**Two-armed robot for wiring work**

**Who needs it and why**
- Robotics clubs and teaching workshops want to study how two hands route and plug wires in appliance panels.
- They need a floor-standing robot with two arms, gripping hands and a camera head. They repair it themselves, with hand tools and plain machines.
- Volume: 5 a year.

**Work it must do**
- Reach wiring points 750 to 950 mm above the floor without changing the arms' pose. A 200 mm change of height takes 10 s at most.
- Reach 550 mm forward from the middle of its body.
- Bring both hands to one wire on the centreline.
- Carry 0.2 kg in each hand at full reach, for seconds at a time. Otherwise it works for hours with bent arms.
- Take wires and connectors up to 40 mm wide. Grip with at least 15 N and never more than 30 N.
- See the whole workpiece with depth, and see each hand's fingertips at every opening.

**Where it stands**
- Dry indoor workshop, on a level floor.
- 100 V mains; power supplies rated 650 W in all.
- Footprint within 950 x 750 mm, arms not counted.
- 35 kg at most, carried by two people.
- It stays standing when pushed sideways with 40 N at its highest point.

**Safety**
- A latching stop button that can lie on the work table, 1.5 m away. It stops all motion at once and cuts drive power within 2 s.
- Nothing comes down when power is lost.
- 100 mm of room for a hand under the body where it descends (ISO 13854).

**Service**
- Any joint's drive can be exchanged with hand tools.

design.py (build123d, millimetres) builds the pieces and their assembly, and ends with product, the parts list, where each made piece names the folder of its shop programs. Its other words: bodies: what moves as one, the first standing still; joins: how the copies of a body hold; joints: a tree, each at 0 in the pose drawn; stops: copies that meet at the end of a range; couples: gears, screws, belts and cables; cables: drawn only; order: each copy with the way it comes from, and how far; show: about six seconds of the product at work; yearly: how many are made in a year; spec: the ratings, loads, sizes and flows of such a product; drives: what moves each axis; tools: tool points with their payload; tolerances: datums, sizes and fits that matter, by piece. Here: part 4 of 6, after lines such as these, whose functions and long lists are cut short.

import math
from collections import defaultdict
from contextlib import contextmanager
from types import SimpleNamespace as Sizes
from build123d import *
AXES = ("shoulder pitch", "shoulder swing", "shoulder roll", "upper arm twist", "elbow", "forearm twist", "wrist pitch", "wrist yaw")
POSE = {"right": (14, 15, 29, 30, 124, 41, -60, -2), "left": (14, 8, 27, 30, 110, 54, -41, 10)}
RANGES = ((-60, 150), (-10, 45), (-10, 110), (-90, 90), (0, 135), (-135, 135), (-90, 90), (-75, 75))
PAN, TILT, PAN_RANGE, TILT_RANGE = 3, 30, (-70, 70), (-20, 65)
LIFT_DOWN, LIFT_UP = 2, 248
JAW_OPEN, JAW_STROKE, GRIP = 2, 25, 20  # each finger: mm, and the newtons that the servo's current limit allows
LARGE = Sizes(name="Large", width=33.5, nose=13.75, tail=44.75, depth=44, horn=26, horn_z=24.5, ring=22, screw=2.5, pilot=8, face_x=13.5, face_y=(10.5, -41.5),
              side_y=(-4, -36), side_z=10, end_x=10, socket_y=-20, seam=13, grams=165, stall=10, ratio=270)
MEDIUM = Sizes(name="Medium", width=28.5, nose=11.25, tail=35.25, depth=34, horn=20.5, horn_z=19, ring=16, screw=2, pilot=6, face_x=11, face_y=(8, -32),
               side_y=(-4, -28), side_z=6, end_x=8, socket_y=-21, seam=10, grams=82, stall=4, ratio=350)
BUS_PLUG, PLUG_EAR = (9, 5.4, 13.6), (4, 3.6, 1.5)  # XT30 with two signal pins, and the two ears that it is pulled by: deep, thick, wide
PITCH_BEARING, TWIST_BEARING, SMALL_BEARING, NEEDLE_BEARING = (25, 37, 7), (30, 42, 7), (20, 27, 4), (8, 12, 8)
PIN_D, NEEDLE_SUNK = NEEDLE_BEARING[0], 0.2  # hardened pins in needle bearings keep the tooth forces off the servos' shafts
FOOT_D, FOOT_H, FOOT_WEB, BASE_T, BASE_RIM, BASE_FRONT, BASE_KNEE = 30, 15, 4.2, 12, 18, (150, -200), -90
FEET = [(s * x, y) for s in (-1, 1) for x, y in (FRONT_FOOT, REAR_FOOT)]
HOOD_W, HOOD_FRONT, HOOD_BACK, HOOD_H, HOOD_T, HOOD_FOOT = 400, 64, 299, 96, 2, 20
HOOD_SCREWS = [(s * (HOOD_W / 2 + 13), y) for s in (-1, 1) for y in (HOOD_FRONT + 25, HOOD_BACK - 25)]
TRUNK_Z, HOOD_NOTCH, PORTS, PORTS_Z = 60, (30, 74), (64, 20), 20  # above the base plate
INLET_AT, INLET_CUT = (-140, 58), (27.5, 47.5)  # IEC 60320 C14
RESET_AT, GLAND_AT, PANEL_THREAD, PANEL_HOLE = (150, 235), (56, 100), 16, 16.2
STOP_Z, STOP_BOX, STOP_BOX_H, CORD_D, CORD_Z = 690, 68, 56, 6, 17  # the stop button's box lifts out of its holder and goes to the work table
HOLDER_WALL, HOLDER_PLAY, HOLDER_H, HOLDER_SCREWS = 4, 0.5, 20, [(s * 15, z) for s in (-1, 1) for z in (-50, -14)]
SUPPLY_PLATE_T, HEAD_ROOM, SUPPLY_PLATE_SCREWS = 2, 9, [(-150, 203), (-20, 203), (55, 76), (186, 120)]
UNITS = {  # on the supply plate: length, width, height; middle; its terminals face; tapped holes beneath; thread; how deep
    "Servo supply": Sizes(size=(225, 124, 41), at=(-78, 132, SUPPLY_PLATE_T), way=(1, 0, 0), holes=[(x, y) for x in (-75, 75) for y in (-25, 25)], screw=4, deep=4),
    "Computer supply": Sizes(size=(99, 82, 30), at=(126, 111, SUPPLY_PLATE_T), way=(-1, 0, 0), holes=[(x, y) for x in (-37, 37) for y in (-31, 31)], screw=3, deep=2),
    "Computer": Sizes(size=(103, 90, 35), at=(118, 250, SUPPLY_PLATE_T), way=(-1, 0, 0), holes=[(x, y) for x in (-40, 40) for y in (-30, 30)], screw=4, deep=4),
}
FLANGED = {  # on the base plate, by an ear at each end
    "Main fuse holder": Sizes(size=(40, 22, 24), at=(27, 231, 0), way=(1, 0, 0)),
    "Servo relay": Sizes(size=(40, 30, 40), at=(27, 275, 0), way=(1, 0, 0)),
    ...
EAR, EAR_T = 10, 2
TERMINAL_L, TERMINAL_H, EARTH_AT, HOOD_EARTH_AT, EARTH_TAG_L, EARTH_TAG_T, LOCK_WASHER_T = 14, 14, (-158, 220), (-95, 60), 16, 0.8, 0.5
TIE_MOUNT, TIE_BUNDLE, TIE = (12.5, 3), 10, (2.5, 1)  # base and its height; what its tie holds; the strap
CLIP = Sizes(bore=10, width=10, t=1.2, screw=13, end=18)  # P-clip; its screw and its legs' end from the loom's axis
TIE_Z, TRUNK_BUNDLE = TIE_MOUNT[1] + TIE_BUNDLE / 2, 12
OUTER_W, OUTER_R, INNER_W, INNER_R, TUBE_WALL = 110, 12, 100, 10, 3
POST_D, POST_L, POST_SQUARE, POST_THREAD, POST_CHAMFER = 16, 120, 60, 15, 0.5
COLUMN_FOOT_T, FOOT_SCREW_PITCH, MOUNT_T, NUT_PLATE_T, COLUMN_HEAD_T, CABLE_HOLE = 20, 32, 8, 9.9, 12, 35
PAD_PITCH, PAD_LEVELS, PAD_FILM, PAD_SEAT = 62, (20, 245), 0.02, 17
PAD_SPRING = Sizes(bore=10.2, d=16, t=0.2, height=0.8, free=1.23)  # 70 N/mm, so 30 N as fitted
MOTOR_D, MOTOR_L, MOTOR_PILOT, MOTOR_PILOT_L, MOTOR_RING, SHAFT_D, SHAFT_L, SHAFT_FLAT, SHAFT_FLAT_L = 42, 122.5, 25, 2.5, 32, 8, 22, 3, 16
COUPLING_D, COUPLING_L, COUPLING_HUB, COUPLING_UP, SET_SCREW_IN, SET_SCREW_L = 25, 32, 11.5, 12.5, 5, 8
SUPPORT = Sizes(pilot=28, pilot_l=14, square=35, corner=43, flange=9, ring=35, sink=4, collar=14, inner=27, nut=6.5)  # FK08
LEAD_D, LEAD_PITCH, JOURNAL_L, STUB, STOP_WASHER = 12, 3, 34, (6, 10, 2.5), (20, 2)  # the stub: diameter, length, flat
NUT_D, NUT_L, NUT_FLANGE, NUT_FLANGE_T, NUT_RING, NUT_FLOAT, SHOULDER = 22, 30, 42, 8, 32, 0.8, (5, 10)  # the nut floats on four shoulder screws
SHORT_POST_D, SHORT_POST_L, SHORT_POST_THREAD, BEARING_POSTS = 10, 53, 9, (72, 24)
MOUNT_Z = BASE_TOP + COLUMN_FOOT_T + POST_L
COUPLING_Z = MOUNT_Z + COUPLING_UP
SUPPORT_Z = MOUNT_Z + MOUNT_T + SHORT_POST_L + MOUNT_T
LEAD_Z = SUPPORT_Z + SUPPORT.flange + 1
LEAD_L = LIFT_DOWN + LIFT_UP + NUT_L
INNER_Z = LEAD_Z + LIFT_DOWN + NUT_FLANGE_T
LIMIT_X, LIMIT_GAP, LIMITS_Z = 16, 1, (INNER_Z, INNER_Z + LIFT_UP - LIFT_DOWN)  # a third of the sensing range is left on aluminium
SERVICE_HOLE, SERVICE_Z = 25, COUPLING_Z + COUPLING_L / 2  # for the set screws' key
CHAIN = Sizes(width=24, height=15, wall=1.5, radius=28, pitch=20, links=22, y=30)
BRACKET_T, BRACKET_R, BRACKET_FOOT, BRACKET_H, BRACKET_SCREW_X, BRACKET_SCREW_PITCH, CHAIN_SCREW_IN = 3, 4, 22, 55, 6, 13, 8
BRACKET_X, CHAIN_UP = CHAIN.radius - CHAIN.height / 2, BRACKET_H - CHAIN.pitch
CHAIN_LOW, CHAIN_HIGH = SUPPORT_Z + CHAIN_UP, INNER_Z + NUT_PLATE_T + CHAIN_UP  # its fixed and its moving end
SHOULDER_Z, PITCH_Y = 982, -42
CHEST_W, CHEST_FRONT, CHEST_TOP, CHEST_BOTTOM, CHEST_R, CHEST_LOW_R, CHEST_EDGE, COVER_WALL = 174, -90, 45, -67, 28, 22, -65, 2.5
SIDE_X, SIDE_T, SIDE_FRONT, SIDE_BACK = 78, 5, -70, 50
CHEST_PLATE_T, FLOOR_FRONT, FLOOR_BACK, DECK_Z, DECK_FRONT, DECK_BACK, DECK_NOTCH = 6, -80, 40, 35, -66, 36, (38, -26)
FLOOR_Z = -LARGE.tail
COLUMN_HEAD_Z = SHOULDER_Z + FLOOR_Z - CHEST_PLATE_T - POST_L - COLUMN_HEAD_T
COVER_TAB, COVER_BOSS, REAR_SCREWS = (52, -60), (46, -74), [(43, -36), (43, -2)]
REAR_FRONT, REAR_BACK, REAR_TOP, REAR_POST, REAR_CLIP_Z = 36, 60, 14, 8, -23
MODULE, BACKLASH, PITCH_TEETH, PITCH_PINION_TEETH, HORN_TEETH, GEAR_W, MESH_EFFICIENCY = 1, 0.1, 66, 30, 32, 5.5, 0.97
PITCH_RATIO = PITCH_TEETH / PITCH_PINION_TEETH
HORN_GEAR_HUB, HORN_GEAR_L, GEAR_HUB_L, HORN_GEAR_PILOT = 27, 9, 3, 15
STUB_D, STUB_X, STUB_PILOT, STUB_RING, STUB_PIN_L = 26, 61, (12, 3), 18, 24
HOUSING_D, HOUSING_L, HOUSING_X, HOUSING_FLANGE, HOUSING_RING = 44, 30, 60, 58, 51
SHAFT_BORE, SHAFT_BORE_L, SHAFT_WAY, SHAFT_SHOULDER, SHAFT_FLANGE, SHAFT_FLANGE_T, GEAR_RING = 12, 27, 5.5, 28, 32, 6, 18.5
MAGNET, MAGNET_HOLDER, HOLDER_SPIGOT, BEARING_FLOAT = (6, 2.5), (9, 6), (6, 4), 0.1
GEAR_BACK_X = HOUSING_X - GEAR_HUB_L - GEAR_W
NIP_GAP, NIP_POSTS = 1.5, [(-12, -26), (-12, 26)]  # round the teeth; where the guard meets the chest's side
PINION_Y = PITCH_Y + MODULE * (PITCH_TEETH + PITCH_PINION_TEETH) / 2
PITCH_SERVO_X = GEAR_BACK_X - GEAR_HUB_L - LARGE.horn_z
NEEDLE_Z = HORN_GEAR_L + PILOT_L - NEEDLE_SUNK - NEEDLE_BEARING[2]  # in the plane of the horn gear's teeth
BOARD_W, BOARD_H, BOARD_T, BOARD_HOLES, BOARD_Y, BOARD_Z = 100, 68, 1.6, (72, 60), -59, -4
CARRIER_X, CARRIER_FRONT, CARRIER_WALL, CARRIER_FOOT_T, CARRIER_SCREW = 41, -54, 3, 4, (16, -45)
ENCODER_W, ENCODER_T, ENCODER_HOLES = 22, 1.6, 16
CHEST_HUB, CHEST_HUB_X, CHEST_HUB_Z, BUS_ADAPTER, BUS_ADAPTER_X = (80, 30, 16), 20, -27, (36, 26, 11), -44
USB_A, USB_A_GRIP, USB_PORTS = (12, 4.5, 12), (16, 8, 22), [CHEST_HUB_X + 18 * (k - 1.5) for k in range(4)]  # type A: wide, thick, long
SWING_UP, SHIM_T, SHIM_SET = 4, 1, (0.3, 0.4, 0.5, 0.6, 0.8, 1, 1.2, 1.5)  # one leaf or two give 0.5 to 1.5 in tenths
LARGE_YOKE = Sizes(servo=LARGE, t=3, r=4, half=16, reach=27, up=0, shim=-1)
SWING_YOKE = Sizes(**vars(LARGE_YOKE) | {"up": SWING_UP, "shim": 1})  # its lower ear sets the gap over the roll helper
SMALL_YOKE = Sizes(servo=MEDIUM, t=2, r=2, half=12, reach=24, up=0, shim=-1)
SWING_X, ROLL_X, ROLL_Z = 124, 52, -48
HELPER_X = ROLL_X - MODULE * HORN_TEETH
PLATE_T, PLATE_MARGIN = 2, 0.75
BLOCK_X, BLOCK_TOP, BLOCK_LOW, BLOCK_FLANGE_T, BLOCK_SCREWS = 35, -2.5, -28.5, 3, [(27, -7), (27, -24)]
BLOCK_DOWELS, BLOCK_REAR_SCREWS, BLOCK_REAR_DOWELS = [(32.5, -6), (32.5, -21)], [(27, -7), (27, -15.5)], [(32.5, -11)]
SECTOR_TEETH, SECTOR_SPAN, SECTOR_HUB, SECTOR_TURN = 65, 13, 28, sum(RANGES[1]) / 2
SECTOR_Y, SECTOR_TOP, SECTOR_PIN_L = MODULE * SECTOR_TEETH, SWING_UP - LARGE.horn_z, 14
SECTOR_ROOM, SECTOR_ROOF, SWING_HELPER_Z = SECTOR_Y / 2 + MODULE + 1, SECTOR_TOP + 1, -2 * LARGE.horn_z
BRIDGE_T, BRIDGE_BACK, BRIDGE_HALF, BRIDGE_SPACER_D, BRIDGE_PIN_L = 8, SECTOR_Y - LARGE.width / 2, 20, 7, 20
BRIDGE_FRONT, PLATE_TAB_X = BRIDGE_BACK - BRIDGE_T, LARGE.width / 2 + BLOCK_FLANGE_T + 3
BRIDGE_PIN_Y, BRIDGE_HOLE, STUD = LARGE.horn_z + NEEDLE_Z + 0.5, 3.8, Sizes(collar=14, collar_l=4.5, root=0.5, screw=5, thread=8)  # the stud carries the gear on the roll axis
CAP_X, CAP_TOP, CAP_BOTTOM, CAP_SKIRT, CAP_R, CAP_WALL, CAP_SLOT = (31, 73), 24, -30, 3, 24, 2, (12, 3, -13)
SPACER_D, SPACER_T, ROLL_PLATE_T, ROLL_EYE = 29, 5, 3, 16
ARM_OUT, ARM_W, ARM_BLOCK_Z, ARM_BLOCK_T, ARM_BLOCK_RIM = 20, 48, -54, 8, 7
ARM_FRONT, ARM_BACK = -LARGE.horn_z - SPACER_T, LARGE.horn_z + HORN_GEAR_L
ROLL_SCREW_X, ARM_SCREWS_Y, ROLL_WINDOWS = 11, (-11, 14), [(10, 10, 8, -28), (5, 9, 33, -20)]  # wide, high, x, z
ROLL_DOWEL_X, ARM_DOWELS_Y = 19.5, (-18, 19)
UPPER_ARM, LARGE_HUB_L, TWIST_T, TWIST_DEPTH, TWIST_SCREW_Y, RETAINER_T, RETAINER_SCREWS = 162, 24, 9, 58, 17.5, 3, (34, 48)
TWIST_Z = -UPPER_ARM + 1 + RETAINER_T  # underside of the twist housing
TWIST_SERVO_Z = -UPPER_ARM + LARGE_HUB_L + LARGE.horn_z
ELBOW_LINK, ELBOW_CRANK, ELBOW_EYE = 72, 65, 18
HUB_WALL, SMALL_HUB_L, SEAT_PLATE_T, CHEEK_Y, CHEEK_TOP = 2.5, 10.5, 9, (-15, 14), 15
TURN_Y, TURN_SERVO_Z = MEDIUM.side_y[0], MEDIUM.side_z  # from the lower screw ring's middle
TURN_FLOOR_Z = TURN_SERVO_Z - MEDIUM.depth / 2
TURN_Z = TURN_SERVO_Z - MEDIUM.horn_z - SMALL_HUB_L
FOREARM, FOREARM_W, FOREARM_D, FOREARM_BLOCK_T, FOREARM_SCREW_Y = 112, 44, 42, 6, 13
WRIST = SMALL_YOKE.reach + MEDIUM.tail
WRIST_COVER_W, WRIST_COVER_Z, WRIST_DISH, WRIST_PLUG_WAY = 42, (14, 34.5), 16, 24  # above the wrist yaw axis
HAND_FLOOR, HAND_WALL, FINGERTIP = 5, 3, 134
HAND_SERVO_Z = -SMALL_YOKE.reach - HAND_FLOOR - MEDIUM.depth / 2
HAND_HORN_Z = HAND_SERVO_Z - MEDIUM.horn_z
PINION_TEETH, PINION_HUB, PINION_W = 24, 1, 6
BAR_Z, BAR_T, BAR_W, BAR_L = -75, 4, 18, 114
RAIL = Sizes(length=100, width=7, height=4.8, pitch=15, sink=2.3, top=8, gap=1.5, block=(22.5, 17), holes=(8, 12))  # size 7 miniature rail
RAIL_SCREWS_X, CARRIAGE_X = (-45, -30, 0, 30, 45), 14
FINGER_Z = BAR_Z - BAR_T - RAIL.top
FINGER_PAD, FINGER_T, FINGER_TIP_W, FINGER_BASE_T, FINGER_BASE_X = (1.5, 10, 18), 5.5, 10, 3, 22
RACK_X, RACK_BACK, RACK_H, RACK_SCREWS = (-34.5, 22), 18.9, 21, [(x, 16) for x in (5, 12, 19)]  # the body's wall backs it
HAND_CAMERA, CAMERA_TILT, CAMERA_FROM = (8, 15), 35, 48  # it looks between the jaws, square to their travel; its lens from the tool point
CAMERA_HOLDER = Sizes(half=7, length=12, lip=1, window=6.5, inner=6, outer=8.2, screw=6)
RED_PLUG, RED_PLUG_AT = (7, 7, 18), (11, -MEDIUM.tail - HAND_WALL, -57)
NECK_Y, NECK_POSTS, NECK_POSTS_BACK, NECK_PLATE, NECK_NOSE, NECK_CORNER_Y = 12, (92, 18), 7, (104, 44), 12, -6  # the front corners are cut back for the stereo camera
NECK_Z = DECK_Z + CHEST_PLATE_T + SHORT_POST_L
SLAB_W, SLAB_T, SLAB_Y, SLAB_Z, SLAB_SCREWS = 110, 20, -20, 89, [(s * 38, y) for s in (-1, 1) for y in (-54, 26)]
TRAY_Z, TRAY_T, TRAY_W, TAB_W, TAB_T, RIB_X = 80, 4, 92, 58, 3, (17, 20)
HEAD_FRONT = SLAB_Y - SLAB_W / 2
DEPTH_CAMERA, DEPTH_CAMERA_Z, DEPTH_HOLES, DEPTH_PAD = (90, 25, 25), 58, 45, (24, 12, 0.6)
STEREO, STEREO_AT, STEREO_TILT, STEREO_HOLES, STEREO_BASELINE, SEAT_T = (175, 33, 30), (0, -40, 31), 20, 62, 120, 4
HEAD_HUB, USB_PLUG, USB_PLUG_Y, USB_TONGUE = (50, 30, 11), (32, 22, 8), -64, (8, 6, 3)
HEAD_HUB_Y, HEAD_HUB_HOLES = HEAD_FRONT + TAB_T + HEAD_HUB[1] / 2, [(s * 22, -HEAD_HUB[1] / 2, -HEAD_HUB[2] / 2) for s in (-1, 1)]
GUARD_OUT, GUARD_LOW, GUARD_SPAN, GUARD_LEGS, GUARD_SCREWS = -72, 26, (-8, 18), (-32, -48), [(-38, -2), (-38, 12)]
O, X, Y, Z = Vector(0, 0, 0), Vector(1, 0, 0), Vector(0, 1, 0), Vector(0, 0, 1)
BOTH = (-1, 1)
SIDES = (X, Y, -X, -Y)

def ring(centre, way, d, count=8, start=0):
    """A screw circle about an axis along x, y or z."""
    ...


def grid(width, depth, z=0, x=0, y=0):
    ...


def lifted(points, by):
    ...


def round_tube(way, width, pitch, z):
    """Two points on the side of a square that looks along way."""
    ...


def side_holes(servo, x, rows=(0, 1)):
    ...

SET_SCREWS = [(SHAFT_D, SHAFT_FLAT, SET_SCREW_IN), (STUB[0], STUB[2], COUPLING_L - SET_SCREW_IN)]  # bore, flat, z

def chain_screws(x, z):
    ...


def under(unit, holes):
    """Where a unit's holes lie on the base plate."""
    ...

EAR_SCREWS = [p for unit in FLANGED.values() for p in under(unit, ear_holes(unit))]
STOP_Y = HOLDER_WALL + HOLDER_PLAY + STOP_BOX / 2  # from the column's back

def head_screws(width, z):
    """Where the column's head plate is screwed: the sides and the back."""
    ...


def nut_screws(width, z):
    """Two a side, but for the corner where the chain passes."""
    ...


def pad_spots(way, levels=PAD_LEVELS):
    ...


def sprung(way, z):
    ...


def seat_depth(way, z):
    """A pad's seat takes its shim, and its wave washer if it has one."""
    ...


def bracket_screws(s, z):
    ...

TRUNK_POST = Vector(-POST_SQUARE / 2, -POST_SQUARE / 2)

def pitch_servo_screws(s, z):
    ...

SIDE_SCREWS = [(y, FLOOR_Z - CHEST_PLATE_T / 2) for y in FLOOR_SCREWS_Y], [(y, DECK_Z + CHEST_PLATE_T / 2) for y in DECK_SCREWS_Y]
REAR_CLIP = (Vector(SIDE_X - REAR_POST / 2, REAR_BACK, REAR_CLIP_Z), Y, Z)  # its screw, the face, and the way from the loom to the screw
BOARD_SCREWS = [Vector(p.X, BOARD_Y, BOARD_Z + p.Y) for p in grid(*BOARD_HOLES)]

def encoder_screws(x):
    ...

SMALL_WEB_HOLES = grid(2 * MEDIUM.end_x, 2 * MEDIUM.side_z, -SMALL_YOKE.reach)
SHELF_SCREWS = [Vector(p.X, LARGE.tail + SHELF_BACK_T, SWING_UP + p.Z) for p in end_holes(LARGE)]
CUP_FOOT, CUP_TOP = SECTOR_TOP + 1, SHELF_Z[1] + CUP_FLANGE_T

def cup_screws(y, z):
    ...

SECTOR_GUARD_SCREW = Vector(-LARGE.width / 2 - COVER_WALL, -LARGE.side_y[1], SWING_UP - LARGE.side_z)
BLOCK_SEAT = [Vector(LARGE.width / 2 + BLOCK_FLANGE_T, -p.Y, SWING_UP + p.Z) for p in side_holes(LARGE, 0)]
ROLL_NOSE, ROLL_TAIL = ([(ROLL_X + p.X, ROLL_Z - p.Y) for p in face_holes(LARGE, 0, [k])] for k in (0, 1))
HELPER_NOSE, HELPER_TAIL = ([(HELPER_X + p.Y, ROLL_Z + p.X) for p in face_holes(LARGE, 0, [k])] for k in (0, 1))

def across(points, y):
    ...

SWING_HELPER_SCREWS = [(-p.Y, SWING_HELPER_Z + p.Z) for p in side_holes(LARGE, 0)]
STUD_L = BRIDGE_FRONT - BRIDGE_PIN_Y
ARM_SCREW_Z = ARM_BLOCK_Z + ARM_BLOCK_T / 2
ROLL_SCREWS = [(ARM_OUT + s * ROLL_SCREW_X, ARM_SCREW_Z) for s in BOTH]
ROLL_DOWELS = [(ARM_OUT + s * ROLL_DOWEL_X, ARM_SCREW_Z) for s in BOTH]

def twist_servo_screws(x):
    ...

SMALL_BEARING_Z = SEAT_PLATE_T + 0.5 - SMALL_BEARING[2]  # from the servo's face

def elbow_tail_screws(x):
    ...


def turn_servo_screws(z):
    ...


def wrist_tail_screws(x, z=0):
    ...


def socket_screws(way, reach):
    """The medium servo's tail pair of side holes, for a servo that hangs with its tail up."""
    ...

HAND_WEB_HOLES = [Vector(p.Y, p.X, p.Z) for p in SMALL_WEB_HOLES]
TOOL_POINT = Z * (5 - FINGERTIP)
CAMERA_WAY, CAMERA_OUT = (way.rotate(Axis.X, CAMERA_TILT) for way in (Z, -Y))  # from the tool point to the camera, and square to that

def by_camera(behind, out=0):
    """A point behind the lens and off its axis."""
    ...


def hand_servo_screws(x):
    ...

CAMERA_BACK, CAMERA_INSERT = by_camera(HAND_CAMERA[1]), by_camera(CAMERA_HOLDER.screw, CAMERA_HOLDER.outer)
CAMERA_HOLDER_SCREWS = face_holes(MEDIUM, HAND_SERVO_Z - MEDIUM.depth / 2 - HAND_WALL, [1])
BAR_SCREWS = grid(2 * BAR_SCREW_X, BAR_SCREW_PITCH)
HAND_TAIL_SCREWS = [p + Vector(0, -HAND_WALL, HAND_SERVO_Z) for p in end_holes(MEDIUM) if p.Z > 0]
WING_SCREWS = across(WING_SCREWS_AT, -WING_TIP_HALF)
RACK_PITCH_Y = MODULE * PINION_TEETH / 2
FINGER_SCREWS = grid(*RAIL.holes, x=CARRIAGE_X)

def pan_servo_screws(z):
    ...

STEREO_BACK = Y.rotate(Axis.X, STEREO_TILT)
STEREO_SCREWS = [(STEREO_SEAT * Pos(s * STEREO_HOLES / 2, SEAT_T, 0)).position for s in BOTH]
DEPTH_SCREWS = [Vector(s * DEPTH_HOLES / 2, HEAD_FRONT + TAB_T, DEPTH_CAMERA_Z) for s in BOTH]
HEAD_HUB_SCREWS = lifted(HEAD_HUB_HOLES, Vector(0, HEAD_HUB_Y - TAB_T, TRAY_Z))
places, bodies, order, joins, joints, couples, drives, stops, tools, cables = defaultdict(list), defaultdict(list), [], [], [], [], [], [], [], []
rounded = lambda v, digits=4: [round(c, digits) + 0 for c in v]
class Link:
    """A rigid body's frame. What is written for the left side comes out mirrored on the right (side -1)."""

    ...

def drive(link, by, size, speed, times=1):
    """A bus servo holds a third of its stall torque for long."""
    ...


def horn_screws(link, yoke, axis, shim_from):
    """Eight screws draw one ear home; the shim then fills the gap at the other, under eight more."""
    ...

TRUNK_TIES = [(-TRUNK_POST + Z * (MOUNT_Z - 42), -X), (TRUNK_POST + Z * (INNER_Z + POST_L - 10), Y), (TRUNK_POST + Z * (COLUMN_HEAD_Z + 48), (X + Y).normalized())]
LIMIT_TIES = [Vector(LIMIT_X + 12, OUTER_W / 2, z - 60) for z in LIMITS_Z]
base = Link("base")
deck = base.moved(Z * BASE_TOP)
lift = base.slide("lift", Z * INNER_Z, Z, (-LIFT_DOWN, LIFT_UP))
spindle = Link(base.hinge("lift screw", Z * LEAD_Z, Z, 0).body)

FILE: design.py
with base.aside("base and column", Z, 50):
    base.put("Base plate", Z * FOOT_H)
    base.step([base.hold("Rubber foot", base.place((x, y, FOOT_H))) for x, y in FEET], -Z, 10)
    base.screws(5, 16, lifted(FEET, Z * (FOOT_H - FOOT_WEB)), -Z, well=FOOT_H)
    deck.put("Column foot")
    posts = deck.several("Column post", grid(POST_SQUARE, POST_SQUARE, COLUMN_FOOT_T), Z, 20)
    base.screws(6, 45, grid(POST_SQUARE, POST_SQUARE, FOOT_H), -Z)
    with base.aside("lift drive", Z, MOTOR_L + 30):
        base.put("Lift mount", Z * MOUNT_Z)
        base.step(lift_motor := [base.hold("Lift motor", base.place(Z * MOUNT_Z)), spindle.hold("Lift motor shaft", base.place(Z * MOUNT_Z))], -Z, SHAFT_L + 5)
        base.screws(4, 14, ring(Z * (MOUNT_Z + MOUNT_T), Z, MOTOR_RING, 4, 45), Z)
        base.several("Neck post", grid(*BEARING_POSTS, MOUNT_Z + MOUNT_T), Z, 10)
        base.screws(4, 16, grid(*BEARING_POSTS, MOUNT_Z), -Z)
    base.screws(6, 20, grid(POST_SQUARE, POST_SQUARE, MOUNT_Z + MOUNT_T), Z)
    base.trunk_tie(*TRUNK_TIES[0], posts[-1])
    spindle.put("Lift coupling", Z * COUPLING_Z)
    with base.aside("lead screw", Z, 30):
        base.put("Bearing plate", Z * SUPPORT_Z)
        base.step(support := [link.hold(f"Screw bearing {part}", base.place(Z * SUPPORT_Z)) for link, part in ((base, "housing"), (spindle, "inner ring"))], Z, 30)
        base.screws(3, 12, ring(Z * (SUPPORT_Z + SUPPORT.flange - SUPPORT.sink), Z, SUPPORT.ring, 4, 45), Z)
        base.put("Chain bracket", (0, CHAIN.y, SUPPORT_Z))
        base.screws(3, 10, bracket_screws(1, SUPPORT_Z + BRACKET_T), Z)
        base.step(lead := [spindle.hold("Lead screw", base.place(Z * LEAD_Z)), lift.hold("Lead screw nut", base.place(Z * (INNER_Z - NUT_FLANGE_T)))], Z, JOURNAL_L + STUB[1] + 5)
        spindle.put("Screw bearing lock nut", Z * (LEAD_Z - SUPPORT.inner), way=-Z, travel=20)
    base.screws(4, 16, grid(*BEARING_POSTS, SUPPORT_Z), Z)
    spindle.several("Set screw M4x8, thread lock", [(flat + SET_SCREW_L, 0, COUPLING_Z + z) for _, flat, z in SET_SCREWS], X, SET_SCREW_L + 3)
    with lift.aside("nut plate", Z, LEAD_L):
        lift.put("Nut plate", Z * INNER_Z)
        post = lift.put("Column post", TRUNK_POST + Z * (INNER_Z + NUT_PLATE_T))
        lift.screws(6, 20, [TRUNK_POST + Z * INNER_Z], -Z)
        lift.put("Chain bracket", (0, CHAIN.y, INNER_Z + NUT_PLATE_T), Z, -Y)
        lift.screws(3, 10, bracket_screws(-1, INNER_Z + NUT_PLATE_T + BRACKET_T), Z)
    lift.several("Shoulder screw 5x10, thread lock", ring(Z * INNER_Z, Z, NUT_RING, 4, 45), Z, SHOULDER[1] + NUT_FLANGE_T + 1)
    lift.step([lift.hold("Cable chain", Location()), base.hold("Cable chain end", Location())], Y, 30)
    for link, s, end in ((base, 1, CHAIN_LOW), (lift, -1, CHAIN_HIGH)):
        link.screws(3, 6, chain_screws(s * (BRACKET_X + CHAIN.wall), end - CHAIN_UP), X * s)
    lift.trunk_tie(*TRUNK_TIES[1], post)
    stop_washer = spindle.put("Stop washer", Z * (LEAD_Z + LEAD_L))
    spindle.screws(5, 12, [Z * (LEAD_Z + LEAD_L + STOP_WASHER[1])], Z)
    with lift.aside("inner column", Z, LEAD_L):
        tube = lift.moved(Z * INNER_Z)
        inner_column = tube.put("Inner column")
        for way in SIDES:
            for z in PAD_LEVELS:
                for spot in pad_spots(way, [z]):
                    tube.put("Pad shim ring", spot - way * seat_depth(way, z), way, travel=5)
                    if sprung(way, z):
                        tube.put("Wave spring washer", spot - way * PAD_SPRING.height, way, travel=5)
                    joins.append([tube.put("Slide pad", spot, way, travel=8), inner_column, "snap"])
    for way, points in nut_screws(INNER_W, INNER_Z + NUT_PLATE_T / 2):
        lift.several("Countersunk screw M3x10, thread lock", points, way, 11)
    with lift.aside("column head", Z, 70):
        lift.put("Column head", Z * COLUMN_HEAD_Z)
        posts = lift.several("Column post", grid(POST_SQUARE, POST_SQUARE, COLUMN_HEAD_Z + COLUMN_HEAD_T), Z, 20)
        lift.screws(6, 25, grid(POST_SQUARE, POST_SQUARE, COLUMN_HEAD_Z), -Z)
        lift.trunk_tie(*TRUNK_TIES[2], posts[0])
    for way, points in head_screws(INNER_W, COLUMN_HEAD_Z + COLUMN_HEAD_T / 2):
        lift.several("Countersunk screw M3x10, thread lock", points, way, 11)
    outer_column = deck.put("Outer column", travel=SHOULDER_Z)
    joins.append([deck.put("Column bush", (0, OUTER_W / 2, TRUNK_Z), Y, travel=11), outer_column, "snap"])
    for way in SIDES:
        deck.screws(5, 12, round_tube(way, OUTER_W, FOOT_SCREW_PITCH, COLUMN_FOOT_T / 2), way)
    joins.append([base.put("Service plug", (0, OUTER_W / 2, SERVICE_Z), Y, travel=11), outer_column, "snap"])
with deck.aside("supplies", Z, 20):
    deck.put("Supply plate")
    for name, unit in UNITS.items():
        deck.put(name, unit.at, Z, Z.cross(Vector(unit.way)))
        deck.screws(unit.screw, SUPPLY_PLATE_T + unit.deep, under(unit, unit.holes), -Z, locked=False)
for name, unit in FLANGED.items():
    deck.put(name.removesuffix(" 2"), unit.at, Z, Z.cross(Vector(unit.way)))
deck.screws(4, 8, lifted(SUPPLY_PLATE_SCREWS, Z * SUPPLY_PLATE_T) + lifted(EAR_SCREWS, Z * EAR_T), Z, locked=False)
deck.put("Toothed washer", EARTH_AT)
EARTH_WAYS = (-X, (Y - X).normalized(), X)  # to the inlet, the hood and the supplies
for k, way in enumerate(EARTH_WAYS):
    deck.put("Earth tag", (*EARTH_AT, LOCK_WASHER_T + k * EARTH_TAG_T), Z, way.cross(Z))
deck.screws(4, 8, [(*EARTH_AT, LOCK_WASHER_T + len(EARTH_WAYS) * EARTH_TAG_T)], Z, locked=False)
stud = Vector(HOOD_EARTH_AT[0], HOOD_BACK, HOOD_EARTH_AT[1])
with base.aside("hood", Z, 60):
    hood = deck.put("Base hood")
    deck.screws(4, 8, [stud], Y, locked=False)  # the finish is masked at both earth studs
    for piece, depth in (("Toothed washer", HOOD_T), ("Earth tag", HOOD_T + LOCK_WASHER_T), ("Nut M4", HOOD_T + LOCK_WASHER_T + EARTH_TAG_T)):
        deck.put(piece, stud - Y * depth, -Y, travel=8)
    deck.step(inlet_parts := [deck.hold(f"Mains {part}", deck.place((INLET_AT[0], HOOD_BACK, INLET_AT[1]), Y)) for part in ("inlet", "rocker")], Y, 35)
    for piece, at in (("Reset button", RESET_AT), ("Cord gland", GLAND_AT)):
        deck.put(piece, (*at, HOOD_H))
        deck.put(f"{piece} nut", (*at, HOOD_H - HOOD_T), -Z)
deck.screws(4, 8, lifted(HOOD_SCREWS, Z * HOOD_T), Z, locked=False)
base.several("Limit switch", [(LIMIT_X, OUTER_W / 2, z) for z in LIMITS_Z], Y, 6)
for at in LIMIT_TIES:
    base.tie_mount(at, Y, Z, outer_column)
dock = base.moved((0, OUTER_W / 2, STOP_Z))
holder = dock.put("Stop holder", way=Y)
dock.washered(3, 8, across(HOLDER_SCREWS, HOLDER_WALL), Y)  # the tips clear the inner column in the narrowest gap
dock.step(station := [dock.hold(f"Stop button {part}", dock.place((0, STOP_Y, STOP_BOX_H))) for part in ("box", "body", "head", "nut", "contacts")], Z, HOLDER_H + 5)
joins += [[station[0], holder, "rests"], [inlet_parts[0], hood, "snap"]]
couples.append({"follows": "lift screw", "drive": "lift", "ratio": -360 / LEAD_PITCH, "between": lead, "unit": True})
drives.append({"joint": "lift", "by": lift_motor, "rated": 300, "peak": 500, "speed": 30, "brake": False})  # the peak is at the driver's 8 A; the screw locks itself
stops += [{"joint": "lift", "at": -LIFT_DOWN, "between": [lead[1], support[1]]}, {"joint": "lift", "at": LIFT_UP, "between": [lead[1], stop_washer]}]

# Chest
chest = lift.moved(Z * SHOULDER_Z)
halves = {name: chest.moved(side=side) for name, side in (("right", -1), ("left", 1))}
arms = {}
for name, half in halves.items():
    angles = POSE[name]
    hinge = lambda link, k, at, axis, crank=0: link.hinge(f"{name} {AXES[k]}", at, axis, angles[k], RANGES[k], crank)
    arm = arms[name] = Sizes(name=name, chest=half, angles=angles)
    arm.pitch = hinge(half, 0, (0, PITCH_Y, 0), -X)
    arm.swing = hinge(arm.pitch, 1, X * SWING_X, -Z)
    arm.roll = hinge(arm.swing, 2, (ROLL_X, 0, ROLL_Z), -Y)
    arm.upper = arm.roll.moved(X * ARM_OUT)
    arm.twist = hinge(arm.upper, 3, -Z * UPPER_ARM, -Z)
    arm.elbow = hinge(arm.twist, 4, -Z * LARGE_YOKE.reach, -X, ELBOW_CRANK)
    arm.crank = arm.elbow.moved(-Z * ELBOW_LINK, -X, ELBOW_CRANK)
    arm.turn = hinge(arm.crank, 5, (0, TURN_Y, TURN_Z), Z)
    arm.bend = hinge(arm.turn, 6, -Z * FOREARM, -X)
    arm.hand = hinge(arm.bend, 7, -Z * WRIST, Y)
    arm.pinion = half.hinge(f"{name} pitch pinion", (PITCH_SERVO_X, PINION_Y, 0), -X, 180 / PITCH_PINION_TEETH - angles[0] * PITCH_RATIO)
    arm.walker = arm.swing.hinge(f"{name} swing helper", Y * SECTOR_Y, -Z, 180 + 180 / SECTOR_TEETH + angles[1] - 2 * SECTOR_TURN)
    arm.helper = arm.swing.hinge(f"{name} roll helper", (HELPER_X, 0, ROLL_Z), -Y, 180 / HORN_TEETH - angles[2])
    degrees = math.degrees(1 / RACK_PITCH_Y)  # of the pinion, for each mm of a finger
    arm.grip = arm.hand.hinge(f"{name} gripper", Z * HAND_HORN_Z, -Z * half.side, JAW_OPEN * degrees, (0, JAW_STROKE * degrees))

with chest.aside("chest floor", Z, 30):
    chest.put("Chest floor", Z * FLOOR_Z)
    for arm in arms.values():
        with arm.chest.aside(f"{arm.name} pitch servo", Z, 30):
            arm.pitch_servo = arm.chest.servo(LARGE, False, arm.pinion, (PITCH_SERVO_X, PINION_Y, 0), X, Z, (Y, -Y))
            arm.pitch_pinion = arm.pinion.horn_gear(X * LARGE.horn_z, X, "Pitch pinion")
            arm.pinion.screws(2.5, 12, ring(X * (LARGE.horn_z + HORN_GEAR_L), X, LARGE.ring), X)
        arm.chest.screws(2.5, 10, pitch_servo_screws(1, FLOOR_Z - CHEST_PLATE_T), -Z)
        arm.chest.tie_mount((PITCH_SERVO_X, PINION_Y, LARGE.nose), Z, Y, arm.pitch_servo[0])
chest.screws(6, 16, grid(POST_SQUARE, POST_SQUARE, FLOOR_Z), Z)
with chest.aside("board carrier", Z, 90):
    carrier = chest.put("Board carrier")
    chest.inserts(3, BOARD_SCREWS, -Y, carrier)
    for half in halves.values():
        half.inserts(2.5, encoder_screws(CARRIER_X), X, carrier)
        half.put("Pitch encoder", (CARRIER_X, PITCH_Y, 0), X, travel=10)
        half.screws(2.5, 6, encoder_screws(CARRIER_X + ENCODER_T), X)
chest.screws(3, 10, [(s * CARRIER_SCREW[0], CARRIER_SCREW[1], FLOOR_Z + CARRIER_FOOT_T) for s in BOTH], Z)
chest.put("Distribution board", (0, BOARD_Y, BOARD_Z), -Y, Z)
chest.screws(3, 6, lifted(BOARD_SCREWS, -Y * BOARD_T), -Y)
for arm in arms.values():
    half, pitch, outside = arm.chest, arm.pitch, SIDE_X + SIDE_T
    with half.aside(f"{arm.name} chest side", X, 50):
        housing = half.put("Pitch housing", (HOUSING_X, PITCH_Y, 0), X)
        inboard = half.bearing("Pitch bearing", pitch, (HOUSING_X + BEARING_FLOAT, PITCH_Y, 0), X, -X)
        half.put("Chest side", X * (SIDE_X + SIDE_T / 2), way=X)
        half.screws(3, 10, ring((outside, PITCH_Y, 0), X, HOUSING_RING, 4, 45), X)
        with half.aside(f"{arm.name} pinion stub", -X, 10):
            stub = half.put("Pinion stub", (STUB_X, PINION_Y, 0), X)
            half.pin(STUB_PIN_L, (PITCH_SERVO_X + LARGE.horn_z + NEEDLE_Z + 0.5, PINION_Y, 0), -X, stub)
        half.screws(3, 12, ring((outside, PINION_Y, 0), X, STUB_RING, 4, 45), X)
        with half.aside(f"{arm.name} nip guard", -X, 16):
            half.inserts(3, [(SIDE_X, y, z) for y, z in NIP_POSTS], X, half.put("Nip guard", even="z"))
        half.screws(3, 10, [(outside, y, z) for y, z in NIP_POSTS], X)
        with half.aside(f"{arm.name} pitch shaft", X, HOUSING_L + 5):  # a tube over the flange presses it home by the outer ring, so no force passes through the balls
            shaft = pitch.put("Pitch shaft", X * HOUSING_X, X)
            outboard = half.bearing("Pitch bearing", pitch, (HOUSING_X + HOUSING_L - PITCH_BEARING[2], PITCH_Y, 0), X, -X)
        gear = pitch.put("Pitch gear", X * HOUSING_X, X, way=-X, travel=10)
        pitch.screws(3, 16, [Vector(GEAR_BACK_X, p.Y, -p.X) for p in ring(O, Z, GEAR_RING, 6)], -X, black=True)
        holder = pitch.put("Magnet holder", X * GEAR_BACK_X, -X, travel=6)
        magnet = pitch.put("Encoder magnet", X * (GEAR_BACK_X - MAGNET_HOLDER[1]), X, way=-X, travel=5)
    half.screws(3, 12, [(outside, y, z) for y, z in SIDE_SCREWS[0]], X)
    joins += [[magnet, holder, "glue"], [holder, gear, "glue"], [inboard[0], housing, "press"], [outboard[0], housing, "press"], [outboard[1], shaft, "press"]]
    couples.append({"follows": arm.pinion.body, "drive": pitch.body, "ratio": -PITCH_RATIO, "between": [arm.pitch_pinion, gear]})
    drive(pitch, arm.pitch_servo, LARGE, 60, MESH_EFFICIENCY * PITCH_RATIO)
with chest.aside("chest deck", Z, 60):
    chest.put("Chest deck", Z * DECK_Z)
    chest.several("Neck post", grid(*NECK_POSTS, DECK_Z + CHEST_PLATE_T, y=NECK_Y + NECK_POSTS_BACK), Z, 10)
    chest.screws(4, 12, grid(*NECK_POSTS, DECK_Z, y=NECK_Y + NECK_POSTS_BACK), -Z)
with chest.aside("rear cover", Y, 30):
    cover = chest.put("Rear cover")
    for half in halves.values():
        half.inserts(3, [(SIDE_X, y, z) for y, z in REAR_SCREWS], X, cover)
        half.inserts(3, REAR_CLIP[:1], Y, cover)
    adapter, hub = (chest.put(piece, (x, REAR_BACK - COVER_WALL, CHEST_HUB_Z), -Y) for piece, x in (("Bus adapter", BUS_ADAPTER_X), ("Chest USB hub", CHEST_HUB_X)))
    joins += [[adapter, cover, "glue"], [hub, cover, "glue"]]  # hook-and-loop pads
PORT_Y, PORT_Z = REAR_BACK - COVER_WALL - CHEST_HUB[2] / 2, CHEST_HUB_Z + CHEST_HUB[1] / 2
joins += [[plug, hub, "press"] for plug in chest.several("USB plug", [(x, PORT_Y, PORT_Z) for x in USB_PORTS], Z, 40)]  # plugged in
for half in halves.values():
    half.screws(3, 12, [(SIDE_X + SIDE_T, y, z) for y, z in SIDE_SCREWS[1]], X)
    half.screws(3, 10, [(SIDE_X + SIDE_T, y, z) for y, z in REAR_SCREWS], X)
chest.put("Chest cover", way=-Y, travel=40)
chest.screws(3, 8, [(s * COVER_TAB[0], COVER_TAB[1], DECK_Z + CHEST_PLATE_T + 3) for s in BOTH], Z)
chest.screws(3, 8, [(s * COVER_BOSS[0], COVER_BOSS[1], FLOOR_Z - CHEST_PLATE_T - 3) for s in BOTH], -Z, well=15)


ELBOW_TIE, FOREARM_TIE = Vector(0, LARGE.width / 2, -34), Vector(0, FOREARM_D / 2, 48)
SHOULDER_CLIP = (Vector(-LARGE.face_y[1], SECTOR_Y + LARGE.face_x, SWING_HELPER_Z + LARGE.depth / 2), Z, Y.rotate(Axis.Z, -35))  # on the second swing servo


def put_sector(link, way):
    middle = Y.rotate(Axis.Z, -SECTOR_TURN)
    return link.put("Swing sector", Z * (SECTOR_TOP - SWING_UP / 2), Z, Z.cross(middle), even="z", way=way, travel=30)


def build_shoulder(arm):
    pitch, swing, roll, face = arm.pitch, arm.swing, arm.roll, LARGE.depth / 2 + PLATE_T
    yoke = pitch.moved(X * SWING_X)
    yoke.put("Swing yoke", O, X, -Y, even="y")
    yoke.screws(2.5, 6, ring(X * (LARGE_YOKE.t - LARGE_YOKE.reach), X, LARGE.ring), X)
    with swing.aside(f"{arm.name} swing servo", X, 50):
        arm.swing_servo = swing.servo(LARGE, True, yoke, Z * SWING_UP, Z, -Y, [-X])
        shoulder = swing.put(f"{arm.name.title()} shoulder block", way=X, travel=5)
        swing.screws(2.5, 6, BLOCK_SEAT, X)
        arm.sector = put_sector(yoke, -Z)
    horn_screws(yoke, SWING_YOKE, Z, Y)
    swing.put("Shoulder plate", -Y * (face - PLATE_T / 2), even="y", way=-Y, travel=10)
    swing.dowels(across(BLOCK_DOWELS, -face), -Y, shoulder)
    swing.screws(3, 8, across(BLOCK_SCREWS, -face), -Y, black=True)
    with swing.aside(f"{arm.name} roll servo", Y, 60):
        by = swing.servo(LARGE, True, roll, (ROLL_X, 0, ROLL_Z), Y, -Z, [X])
    with swing.aside(f"{arm.name} roll helper servo", Y, 60):
        swing.servo(LARGE, False, arm.helper, (HELPER_X, 0, ROLL_Z), Y, X, [-Z])
    swing.screws(2.5, 6, across(ROLL_NOSE + HELPER_NOSE + HELPER_TAIL, -face), -Y)
    swing.put("Rear shoulder plate", Y * (face - PLATE_T / 2), even="y", way=Y, travel=10)
    swing.dowels(across(BLOCK_REAR_DOWELS, face), Y, shoulder)
    swing.screws(2.5, 6, across(ROLL_NOSE + HELPER_NOSE, face), Y)
    cap = swing.put("Shoulder cap", even="y", travel=60)
    for s in BOTH:
        swing.sleeves("Short sleeve", across(ROLL_TAIL, s * face), Y * s, cap)
        swing.screws(2.5, 8, across(ROLL_TAIL, s * (face + CAP_WALL)), Y * s)
    helper_gear = arm.helper.horn_gear(Y * LARGE.horn_z, Y)
    arm.helper.screws(2.5, 12, ring(Y * (LARGE.horn_z + HORN_GEAR_L), Y, LARGE.ring), Y)
    with swing.aside(f"{arm.name} gear guard", Y, 20):
        swing.sleeves("Bridge spacer", across(HELPER_TAIL, face), Y, swing.moved(Z * ROLL_Z).put("Gear guard", even="z"))
    roll_gear = roll.horn_gear(Y * LARGE.horn_z, Y)
    roll.put("Rear roll plate", Y * (ARM_BACK + ROLL_PLATE_T / 2), even="y", way=Y, travel=5)
    roll.screws(2.5, 16, ring(Y * (ARM_BACK + ROLL_PLATE_T), Y, LARGE.ring), Y)
    couples.append({"follows": arm.helper.body, "drive": roll.body, "ratio": -1, "between": [helper_gear, roll_gear]})
    drive(roll, by, LARGE, 90, 1 + MESH_EFFICIENCY)  # the helper servo gives half of it

def build_bridge(arm):
    swing, walker, face = arm.swing, arm.walker, LARGE.depth / 2 + PLATE_T
    swing.moved(Y * SECTOR_Y / 2).put("Sector guard", even="y", way=-X, travel=8)
    swing.screws(2.5, 6, [SECTOR_GUARD_SCREW], -X)
    swing.several("Bridge spacer", across(BLOCK_REAR_SCREWS, face), Y, 20)
    swing.put("Roll stud", (ROLL_X, BRIDGE_FRONT, ROLL_Z), -Y, way=Y, travel=STUD_L)
    with swing.aside(f"{arm.name} bridge", Y, 40):
        bridge = swing.put("Shoulder bridge", Y * (BRIDGE_BACK - BRIDGE_T / 2), even="y")
        swing.pin(BRIDGE_PIN_L, (HELPER_X, BRIDGE_PIN_Y, ROLL_Z), -Y, bridge)
        with swing.aside(f"{arm.name} swing helper servo", Y, 30):
            swing.servo(LARGE, False, walker, (0, SECTOR_Y, SWING_HELPER_Z), Z, -X, [Y])
        swing.screws(2.5, 12, across(SWING_HELPER_SCREWS, BRIDGE_FRONT), -Y)
        with walker.aside(f"{arm.name} swing sector", Z, 10):
            sector = put_sector(walker, Z)
            walker.pin(SECTOR_PIN_L, Z * (SECTOR_TOP - SWING_UP - 1 + SECTOR_PIN_L), Z, sector)
        walker.screws(2.5, 8, ring(Z * SECTOR_TOP, Z, LARGE.ring), Z)
    swing.screws(2.5, 30, across(HELPER_TAIL, BRIDGE_BACK), Y)
    swing.washered(3, 35, across(BLOCK_REAR_SCREWS, BRIDGE_BACK), Y, black=True)
    swing.washered(STUD.screw, 16, [(ROLL_X, BRIDGE_BACK, ROLL_Z)], Y)
    swing.put("Sector bracket", travel=40)
    swing.screws(2.5, 8, SHELF_SCREWS, Y)
    with swing.aside(f"{arm.name} bearing cup", Z, 40):
        cup = swing.put("Bearing cup", Y * SECTOR_Y)
        joins.append([swing.put("Needle bearing", (0, SECTOR_Y, CUP_FOOT + NEEDLE_SUNK), way=-Z, travel=10), cup, "press"])
    swing.washered(2.5, 10, cup_screws(SECTOR_Y, CUP_TOP), Z)
    swing.clip(*SHOULDER_CLIP, 2.5, 6)
    arm.chest.clip(*REAR_CLIP, 3, 8)
    couples.append({"follows": walker.body, "drive": swing.body, "ratio": 1, "between": [sector, arm.sector]})
    drive(swing, arm.swing_servo[::-1], LARGE, 120, 1 + MESH_EFFICIENCY)  # the helper servo gives half of it


def build_upper_arm(arm):
    roll, upper, twist, side = arm.roll, arm.upper, arm.twist, ARM_W / 2 + PLATE_T
    arm_block = upper.put("Upper arm block", Z * ARM_BLOCK_Z, way=-Z)
    roll.dowels(across(ROLL_DOWELS, ARM_BACK + ROLL_PLATE_T), Y, arm_block)
    roll.screws(3, 8, across(ROLL_SCREWS, ARM_BACK + ROLL_PLATE_T), Y)
    roll.put("Horn spacer", -Y * LARGE.horn_z, -Y, travel=6)
    roll.put("Roll plate", Y * (ARM_FRONT - ROLL_PLATE_T / 2), even="y", way=-Y, travel=5)
    roll.screws(2.5, 12, ring(Y * (ARM_FRONT - ROLL_PLATE_T), Y, LARGE.ring), -Y)
    roll.screws(3, 8, across(ROLL_SCREWS, ARM_FRONT - ROLL_PLATE_T), -Y)
    for s in BOTH:
        upper.put("Upper arm plate", X * s * (side - PLATE_T / 2), way=X * s, travel=5)
        upper.dowels([(s * side, y, ARM_SCREW_Z) for y in ARM_DOWELS_Y], X * s, arm_block)
        upper.screws(3, 8, [(s * side, y, ARM_SCREW_Z) for y in ARM_SCREWS_Y], X * s)
        if s < 0:
            with upper.aside(f"{arm.name} twist servo", X, 55):
                by = upper.servo(LARGE, False, twist, Z * TWIST_SERVO_Z, -Z, -Y, [])
                cradle = upper.put("Twist cradle", way=-Y, travel=60)
                for t in BOTH:
                    upper.sleeves("Cradle sleeve", twist_servo_screws(t * LARGE.width / 2), X * t, cradle)
        upper.screws(2.5, 12, twist_servo_screws(s * side), X * s)
    upper.plug_in(LARGE, by[0], Z * TWIST_SERVO_Z, -Y, [X, -X])
    with upper.aside(f"{arm.name} twist bearing", -Z, 30):
        housing = upper.put("Twist housing", Z * TWIST_Z)
        outer, inner = upper.bearing("Twist bearing", twist, Z * TWIST_Z, Z, -Z)
        hub = twist.put("Large hub", Z * LARGE_HUB_L, -Z, way=Z)
        upper.put("Bearing retainer", Z * TWIST_Z, way=-Z, travel=10)
        upper.screws(2.5, 12, grid(*RETAINER_SCREWS, TWIST_Z + TWIST_T), Z)
    for s in BOTH:
        upper.screws(2.5, 6, [(s * side, t * TWIST_SCREW_Y, TWIST_Z + TWIST_T / 2) for t in BOTH], X * s)
    joins.extend([[outer, housing, "press"], [inner, hub, "press"]])
    drive(twist, by, LARGE, 120)
    upper.tie_mount((0, LARGE.tail, TWIST_SERVO_Z), Y, Z, by[0])


def build_elbow(arm):
    elbow, crank, side = arm.elbow, arm.crank, LARGE.depth / 2 + PLATE_T
    yoke = arm.twist.moved(-Z * LARGE_YOKE.reach)
    yoke.put("Large yoke", O, -Z, -Y, even="y", travel=10)
    arm.twist.screws(2.5, 30, ring(-Z * LARGE_YOKE.t, Z, LARGE.ring), -Z)
    with yoke.aside(f"{arm.name} elbow link", -Z, 60):
        housing = crank.put("Forearm housing", Y * TURN_Y)
        outer, inner = crank.bearing("Small bearing", arm.turn, (0, TURN_Y, TURN_FLOOR_Z - SMALL_BEARING_Z), -Z, -Z)
        hub = arm.turn.put("Small hub", Z * SMALL_HUB_L, -Z, way=Z, travel=15)  # pressed in with the inner ring backed, before the servo is there
        with crank.aside(f"{arm.name} forearm twist servo", Z, 30):
            turning = crank.servo(MEDIUM, False, arm.turn, (0, TURN_Y, TURN_SERVO_Z), -Z, -Y, [X, -X])
        crank.screws(2.5, 12, lifted(turn_servo_screws(TURN_FLOOR_Z - SEAT_PLATE_T), Y * TURN_Y), -Z)
        for s in BOTH:
            elbow.put("Elbow plate", X * s * (side - PLATE_T / 2), way=X * s, travel=5)
            crank.screws(2.5, 6, ring(X * s * side, X, LARGE.ring), X * s)
            crank.washered(2.5, 14, [X * s * side], X * s)
            if s < 0:
                with elbow.aside(f"{arm.name} elbow servo", X, 50):
                    by = elbow.servo(LARGE, True, yoke, O, X, Z, [-Y])
                    elbow.screws(2.5, 4, [(p.Z, -LARGE.width / 2, p.Y) for p in side_holes(LARGE, 0)], -Y)  # they close the spare threads in the crook of the arm
            elbow.screws(2.5, 6, elbow_tail_screws(s * side), X * s)
    horn_screws(yoke, LARGE_YOKE, X, -Z)
    joins.extend([[outer, housing, "press"], [inner, hub, "press"]])
    drive(elbow, by[::-1], LARGE, 120)
    elbow.tie_mount(ELBOW_TIE, Y, Z, by[0])
    drive(arm.turn, turning, MEDIUM, 180)


def build_forearm(arm):
    turn, bend, side = arm.turn, arm.bend, FOREARM_W / 2 + PLATE_T
    turn.put("Forearm block", way=-Z, travel=10)
    turn.screws(2, 20, ring(-Z * FOREARM_BLOCK_T, Z, MEDIUM.ring), -Z)
    wrist = turn.moved(-Z * FOREARM)
    for s in BOTH:
        turn.put("Forearm plate", X * s * (side - PLATE_T / 2), way=X * s, travel=5)
        turn.screws(2.5, 6, [(s * side, t * FOREARM_SCREW_Y, -FOREARM_BLOCK_T / 2) for t in BOTH], X * s)
        if s < 0:
            with turn.aside(f"{arm.name} wrist pitch servo", X, 50):
                by = wrist.servo(MEDIUM, True, bend, O, X, -Z, [Y, -Y])
                shell = wrist.put("Forearm shell", travel=20)
                for t in BOTH:
                    wrist.sleeves("Shell sleeve", wrist_tail_screws(t * MEDIUM.depth / 2), X * t, shell)
                    wrist.screws(2.5, 10, socket_screws(Y * t, FOREARM_D / 2), Y * t)
        wrist.screws(2.5, 10, wrist_tail_screws(s * side), X * s)
    drive(bend, by, MEDIUM, 180)
    wrist.tie_mount(FOREARM_TIE, Y, Z, shell)
    with bend.aside(f"{arm.name} wrist", -Z, 30):
        lower = bend.moved(-Z * WRIST)
        by = lower.servo(MEDIUM, True, arm.hand, O, -Y, -Z, [X, -X])
        lower.put("Wrist cover", travel=25)
        for s in BOTH:
            lower.screws(2.5, 10, socket_screws(X * s, WRIST_COVER_W / 2), X * s)
        bend.put("Small yoke", even="y", travel=10)
        bend.screws(2.5, 6, lifted(SMALL_WEB_HOLES, Z * SMALL_YOKE.t), Z)
    horn_screws(bend, SMALL_YOKE, X, -Y)
    drive(arm.hand, by, MEDIUM, 180)


def build_hand(arm):
    hand, wall = arm.hand, MEDIUM.width / 2 + HAND_WALL
    plain = Link(hand.body, hand.frame)  # both hands' racks and fingers are alike
    with hand.aside(f"{arm.name} hand", -Z, 25):
        body = hand.put(f"{arm.name.title()} gripper body")
        hand.inserts(2.5, HAND_WEB_HOLES, Z, body)
        hand.inserts(3, lifted(BAR_SCREWS, Z * BAR_Z), -Z, body)
        hand.inserts(2.5, WING_SCREWS, -Y, body)
        hand.screws(2.5, 6, WING_SCREWS, -Y)
        hand.put("Small yoke", O, Z, X, even="y", travel=10)
        hand.screws(2.5, 6, lifted(HAND_WEB_HOLES, Z * SMALL_YOKE.t), Z)
        with hand.aside(f"{arm.name} gripper servo", -Z, 70):
            by = hand.servo(MEDIUM, False, arm.grip, Z * HAND_SERVO_Z, -Z, Y, [])
            pinion = arm.grip.put("Gripper pinion", O, -Z, travel=10)
            arm.grip.screws(2, 10, ring(-Z * (PINION_HUB + PINION_W), Z, MEDIUM.ring), -Z)
        for s in BOTH:
            hand.screws(2.5, 6, hand_servo_screws(s * wall), X * s)
        hand.screws(2.5, 6, HAND_TAIL_SCREWS, -Y)
        hand.plug_in(MEDIUM, by[0], Z * HAND_SERVO_Z, Y, [-X])
        hand.by_way_of(-X * (BUS_PLUG[0] + 2 * HAND_WALL), -Y * MEDIUM.tail)  # down into the trough, then home
        hand.put("Rail bar", Z * BAR_Z, way=-Z)
        ends = plain.screws(3, 10, lifted(BAR_SCREWS, Z * (BAR_Z - BAR_T)), -Z)[::-2]
        jaws = [plain.moved(O, Z, turned).slide(f"{arm.name} finger {k + 1}", Z * FINGER_Z, X, (-JAW_OPEN, JAW_STROKE - JAW_OPEN)).moved(X * JAW_OPEN) for k, turned in enumerate((0, 180))]
        seat_z = BAR_Z - BAR_T
        carriages = [jaw.hold("Carriage", jaw.place((CARRIAGE_X, 0, seat_z), -Z)) for jaw in jaws]
        hand.step([hand.hold("Rail", hand.place(Z * seat_z, -Z)), *carriages], -Z, 20)
        hand.screws(2, 6, [(x, 0, seat_z - RAIL.height + RAIL.sink) for x in RAIL_SCREWS_X], -Z)
        pads = []
        for jaw, carriage, end in zip(jaws, carriages, ends):
            with jaw.aside(f"{jaw.body} with its rack", -Z, 35):
                finger = jaw.put("Finger", Z * FINGER_Z)
                rack = jaw.put("Rack", Z * FINGER_Z, travel=5)
                jaw.screws(2, 8, lifted(RACK_SCREWS, Z * (FINGER_Z - FINGER_BASE_T)), -Z)
                pads.append(jaw.put("Finger pad", (FINGER_PAD[0] / 2, 0, FINGER_PAD[2] / 2 - FINGERTIP), way=-X, travel=5))
            jaw.screws(2, 5, lifted(FINGER_SCREWS, Z * (FINGER_Z - FINGER_BASE_T)), -Z)
            joins.append([pads[-1], finger, "glue"])
            couples.append({"follows": jaw.body, "drive": arm.grip.body, "ratio": math.radians(RACK_PITCH_Y), "between": [rack, pinion]})
            stops.append({"joint": jaw.body, "at": JAW_STROKE - JAW_OPEN, "between": [carriage, end]})
        stops.extend({"joint": jaw.body, "at": -JAW_OPEN, "between": pair} for jaw, pair in zip(jaws, (pads, pads[::-1])))
        with hand.aside(f"{arm.name} hand camera", -Z, 30):
            hand.inserts(2.5, [CAMERA_INSERT], CAMERA_OUT, hand.put("Camera holder"))
            hand.put("Hand camera", CAMERA_BACK, CAMERA_WAY, travel=HAND_CAMERA[1])
            hand.screws(2.5, 6, [by_camera(CAMERA_HOLDER.screw, HAND_CAMERA[0] / 2 + 6)], CAMERA_OUT)
        hand.screws(2.5, 6, CAMERA_HOLDER_SCREWS, -Z)
        joins.append([hand.put("Camera lead plug", RED_PLUG_AT, -Y, travel=5), body, "glue"])  # foam tape
    horn_screws(hand, SMALL_YOKE, -Y, X)
    drives.append({"joint": arm.grip.body, "by": by, "rated": (torque := 2 * GRIP * RACK_PITCH_Y / 1000), "peak": 1.25 * torque, "speed": 145, "brake": False})  # set by its current limit, which also guards teeth and rail
    tools.append({"on": finger, "at": rounded(hand.point(TOOL_POINT), 2), "payload_kg": 0.2})


for arm in arms.values():
    for build in (build_shoulder, build_bridge, build_upper_arm, build_elbow, build_forearm, build_hand):
        build(arm)

# Neck and head
neck = chest.moved((0, NECK_Y, NECK_Z))
pan = neck.hinge("neck pan", Z * (MEDIUM.horn_z - MEDIUM.depth / 2 + SMALL_HUB_L), Z, PAN, PAN_RANGE)
head = pan.hinge("neck tilt", Z * SMALL_YOKE.reach, X, TILT, TILT_RANGE)  # from 35 down the controller narrows the pan evenly, to none at 65
neck_yoke = pan.moved(Z * SMALL_YOKE.reach)
with neck.aside("neck", Z, 50):
    plate = neck.put("Neck plate")
    outer, inner = neck.bearing("Small bearing", pan, Z * SMALL_BEARING_Z, Z, Z)
    hub = pan.put("Small hub", -Z * SMALL_HUB_L, way=-Z, travel=15)  # pressed in with the inner ring backed, before the servo is there
    with neck.aside("neck pan servo", -Z, 15):
        by = neck.servo(MEDIUM, False, pan, -Z * MEDIUM.depth / 2, Z, X, [Y, -Y])
    neck.screws(2.5, 12, pan_servo_screws(SEAT_PLATE_T), Z)
neck.screws(4, 16, grid(*NECK_POSTS, SEAT_PLATE_T, y=NECK_POSTS_BACK), Z)
joins += [[outer, plate, "press"], [inner, hub, "press"]]
drive(pan, by, MEDIUM, 120)
neck_yoke.put("Small yoke", travel=10)
pan.screws(2, 16, ring(Z * SMALL_YOKE.t, Z, MEDIUM.ring, 4), Z)
with pan.aside("head", Z, 50):
    frame = head.put("Head frame")
    head.inserts(3, lifted(GUARD_SCREWS, Z * (TRAY_Z + TRAY_T)), Z, frame)
    with head.aside("neck tilt servo", -Z, 20):
        by = head.servo(MEDIUM, True, neck_yoke, O, X, -Z, [Y])
    for s in BOTH:
        head.sleeves("Short sleeve", socket_screws(Y * s, MEDIUM.width / 2), Y * s, frame)
        head.washered(2.5, 6, socket_screws(Y * s, MEDIUM.width / 2 + CAP_WALL), Y * s)
    head.put("Cable guard", way=-X, travel=20)
    head.screws(3, 6, lifted(GUARD_SCREWS, Z * (TRAY_Z + TRAY_T + PLATE_T)), Z)
    hub = head.put("Head USB hub", (0, HEAD_HUB_Y, TRAY_Z), way=X, travel=80)
    head.screws(2.5, 6, HEAD_HUB_SCREWS, -Y)
    with head.aside("head slab", Z, 20):
        slab = head.put("Head slab", (0, SLAB_Y, SLAB_Z))
        head.inserts(3, lifted(SLAB_SCREWS, Z * (TRAY_Z + TRAY_T)), -Z, slab)
    head.screws(3, 8, lifted(SLAB_SCREWS, Z * TRAY_Z), -Z)
    head.step([head.hold(piece, head.place((0, HEAD_FRONT, DEPTH_CAMERA_Z))) for piece in ("Depth camera", "Depth camera front")], -Y, 10)
    head.screws(3, 6, DEPTH_SCREWS, Y)
    for s in BOTH:
        joins.append([head.moved(side=s).put("Angled USB plug", (HEAD_HUB[0] / 2, USB_PLUG_Y, TRAY_Z - HEAD_HUB[2] / 2), even="z", way=X, travel=10), hub, "press"])  # plugged in
    head.moved(STEREO_AT, X, STEREO_TILT).put("Stereo camera", way=-Y, travel=50)
    head.screws(3, 8, STEREO_SCREWS, STEREO_BACK)
horn_screws(neck_yoke, SMALL_YOKE, X, Y)
drive(head, by[::-1], MEDIUM, 120)


# ---------------------------------------------------------------- cables
# Mains, 100 V, 8 A at most: inlet (switch, 10 A fuse) to both supplies. Inlet, hood and supplies each have an earth wire to one stud in the base plate.
# 12 V 4.2 A, never cut: computer supply to the computer (1.7 A), the safety relay with both relays' coils (0.6 A), the chest hub and the head hub (0.9 A together).
# 12 V 50 A: servo supply, 40 A main fuse, and two relays in series; from there to the lift driver (10 A fuse; it holds the motor to 8 A and reads its encoder
#   and both limit switches), and by two 6 mm2 cores to the distribution board. The controller keeps the sum under 40 A.
# Stop, category 1: both contacts of the button go to the safety relay. It tells the computer at once, which brakes and holds every axis, and drops both relays 1 s later.
#   The second relay's rest contact then puts the brake resistor across the dead rail, as it does when the mains fail. That damps the arms but doesn't hold them:
#   like all arms of bus servos they come down, at up to 0.7 m/s at the fingers, so they are laid down before switching off, and nobody reaches under them.
#   Only the reset button closes the relays again, and only if both mirror contacts show them open. The servo supply's output is switched on after that, so no contact closes on a live rail.
# The board has ten branches of 12 V and an RS-485 pair, each with a 10 A fuse, but for the neck's of 5 A; its power plugs and the servos' bear 15 A. A servo has its own driver and encoder,
#   and no brake; at rated torque a large one takes 1.45 A and a medium one 0.75 A, at stall three times that, so no branch takes more than 9 A.
#   Each arm: swing and its helper; roll and its helper; twist and elbow; forearm twist, wrist pitch, wrist yaw and gripper. Chest: both pitch servos and their encoders. Neck: pan and tilt.
# USB from the computer: lift driver; chest hub, and from it the bus adapter, both hand cameras and the head hub with its two cameras (1 A at 5 V, from its own 12 V lead).
MAIN_LEAD, NECK_LEAD = 4, 3.2  # four silicone cores each: the bus pair and 2 x 0.75 mm2 behind a 10 A fuse, or 2 x 0.5 mm2 behind one of 5 A


def laid(route):
    """A route names a link, then points on it, then the next link. Gives each point's body, place and heading."""
    points = []
    for item in route:
        if isinstance(item, Link):
            link = item
        else:
            points.append((link.body, link.point(item)))
    legs = [O, *((b - a).normalized() for (_, a), (_, b) in zip(points, points[1:])), O]
    return [(body, p, (before + after).normalized()) for (body, p), before, after in zip(points, legs, legs[1:])]


def cable(d, colour, *route):
    cables.append({"d": d, "finish": f"{colour} rubber", "through": [[body, rounded(p, 1), rounded(heading, 3)] for body, p, heading in laid(route)]})


def loom(count, d, *route):
    """The routes of leads, each d thick at most, that lie side by side along a route."""
    leads, up, radius = [[] for _ in range(count)], Z, d / 2 / math.sin(math.pi / count)
    for body, p, heading in laid(route):
        up = (up - heading * up.dot(heading)).normalized()
        for k, lead in enumerate(leads):
            angle = math.pi * (2 * k + 1) / count
            lead += [Link(body), p + (up * math.cos(angle) + heading.cross(up) * math.sin(angle)) * radius]
    return leads


def tied(at, face, along):
    """The way through a tie mount."""
    return [Vector(at) + face * TIE_Z + along * s * TIE_MOUNT[0] / 2 for s in BOTH]


def clipped(at, face, leg):
    """The way through a P-clip."""
    return [at - leg * CLIP.screw + face * (CLIP.bore / 2 + CLIP.t) + face.cross(leg) * k * CLIP.width / 2 for k in (-2, -1, 1, 2)]


def terminal(name, offset):
    """A wire's way up out of a unit's terminal."""
    unit = (UNITS | FLANGED)[name]
    at = Vector(unit.at) + Vector(unit.way) * (unit.size[0] / 2 - TERMINAL_L / 2) + Z.cross(Vector(unit.way)) * offset
    return [at + Z * TERMINAL_H, at + Z * max(TERMINAL_H + 18, unit.size[2])]


def wire(d, colour, start, end, height):
    up, down = terminal(*start), terminal(*end)
    arch = [up[1] + (down[1] - up[1]) * share for share in (0.25, 0.75)]
    cable(d, colour, deck, *up, *((p.X, p.Y, height) for p in arch), *down[::-1])


def earth_tag(k):
    """A wire's way into a tag on the base plate's stud."""
    return [Vector(*EARTH_AT, LOCK_WASHER_T + k * EARTH_TAG_T + 2) + EARTH_WAYS[k] * (EARTH_TAG_L + out) for out in (6, 0)]


# mains and earth; the hood's leads have slack to lift it clear
tab_y, (inlet_x, inlet_z), board_face = HOOD_BACK - 32, INLET_AT, BOARD_Y - BOARD_T
for colour, s in (("brown", -1), ("blue", 1)):
    cable(2.5, colour, deck, (inlet_x + 4 * s, tab_y, inlet_z + 17.5), (inlet_x + 4 * s, tab_y - 14, inlet_z + 17.5), (-160 + 4 * s, 130, 62), (-110, 82 + 4 * s, 52), (12, 80 + 4 * s, 52), *terminal("Servo supply", 4 * s - 53)[::-1])
    wire(2.5, colour, ("Servo supply", 4 * s - 50), ("Computer supply", 30 - 4 * s), 50)
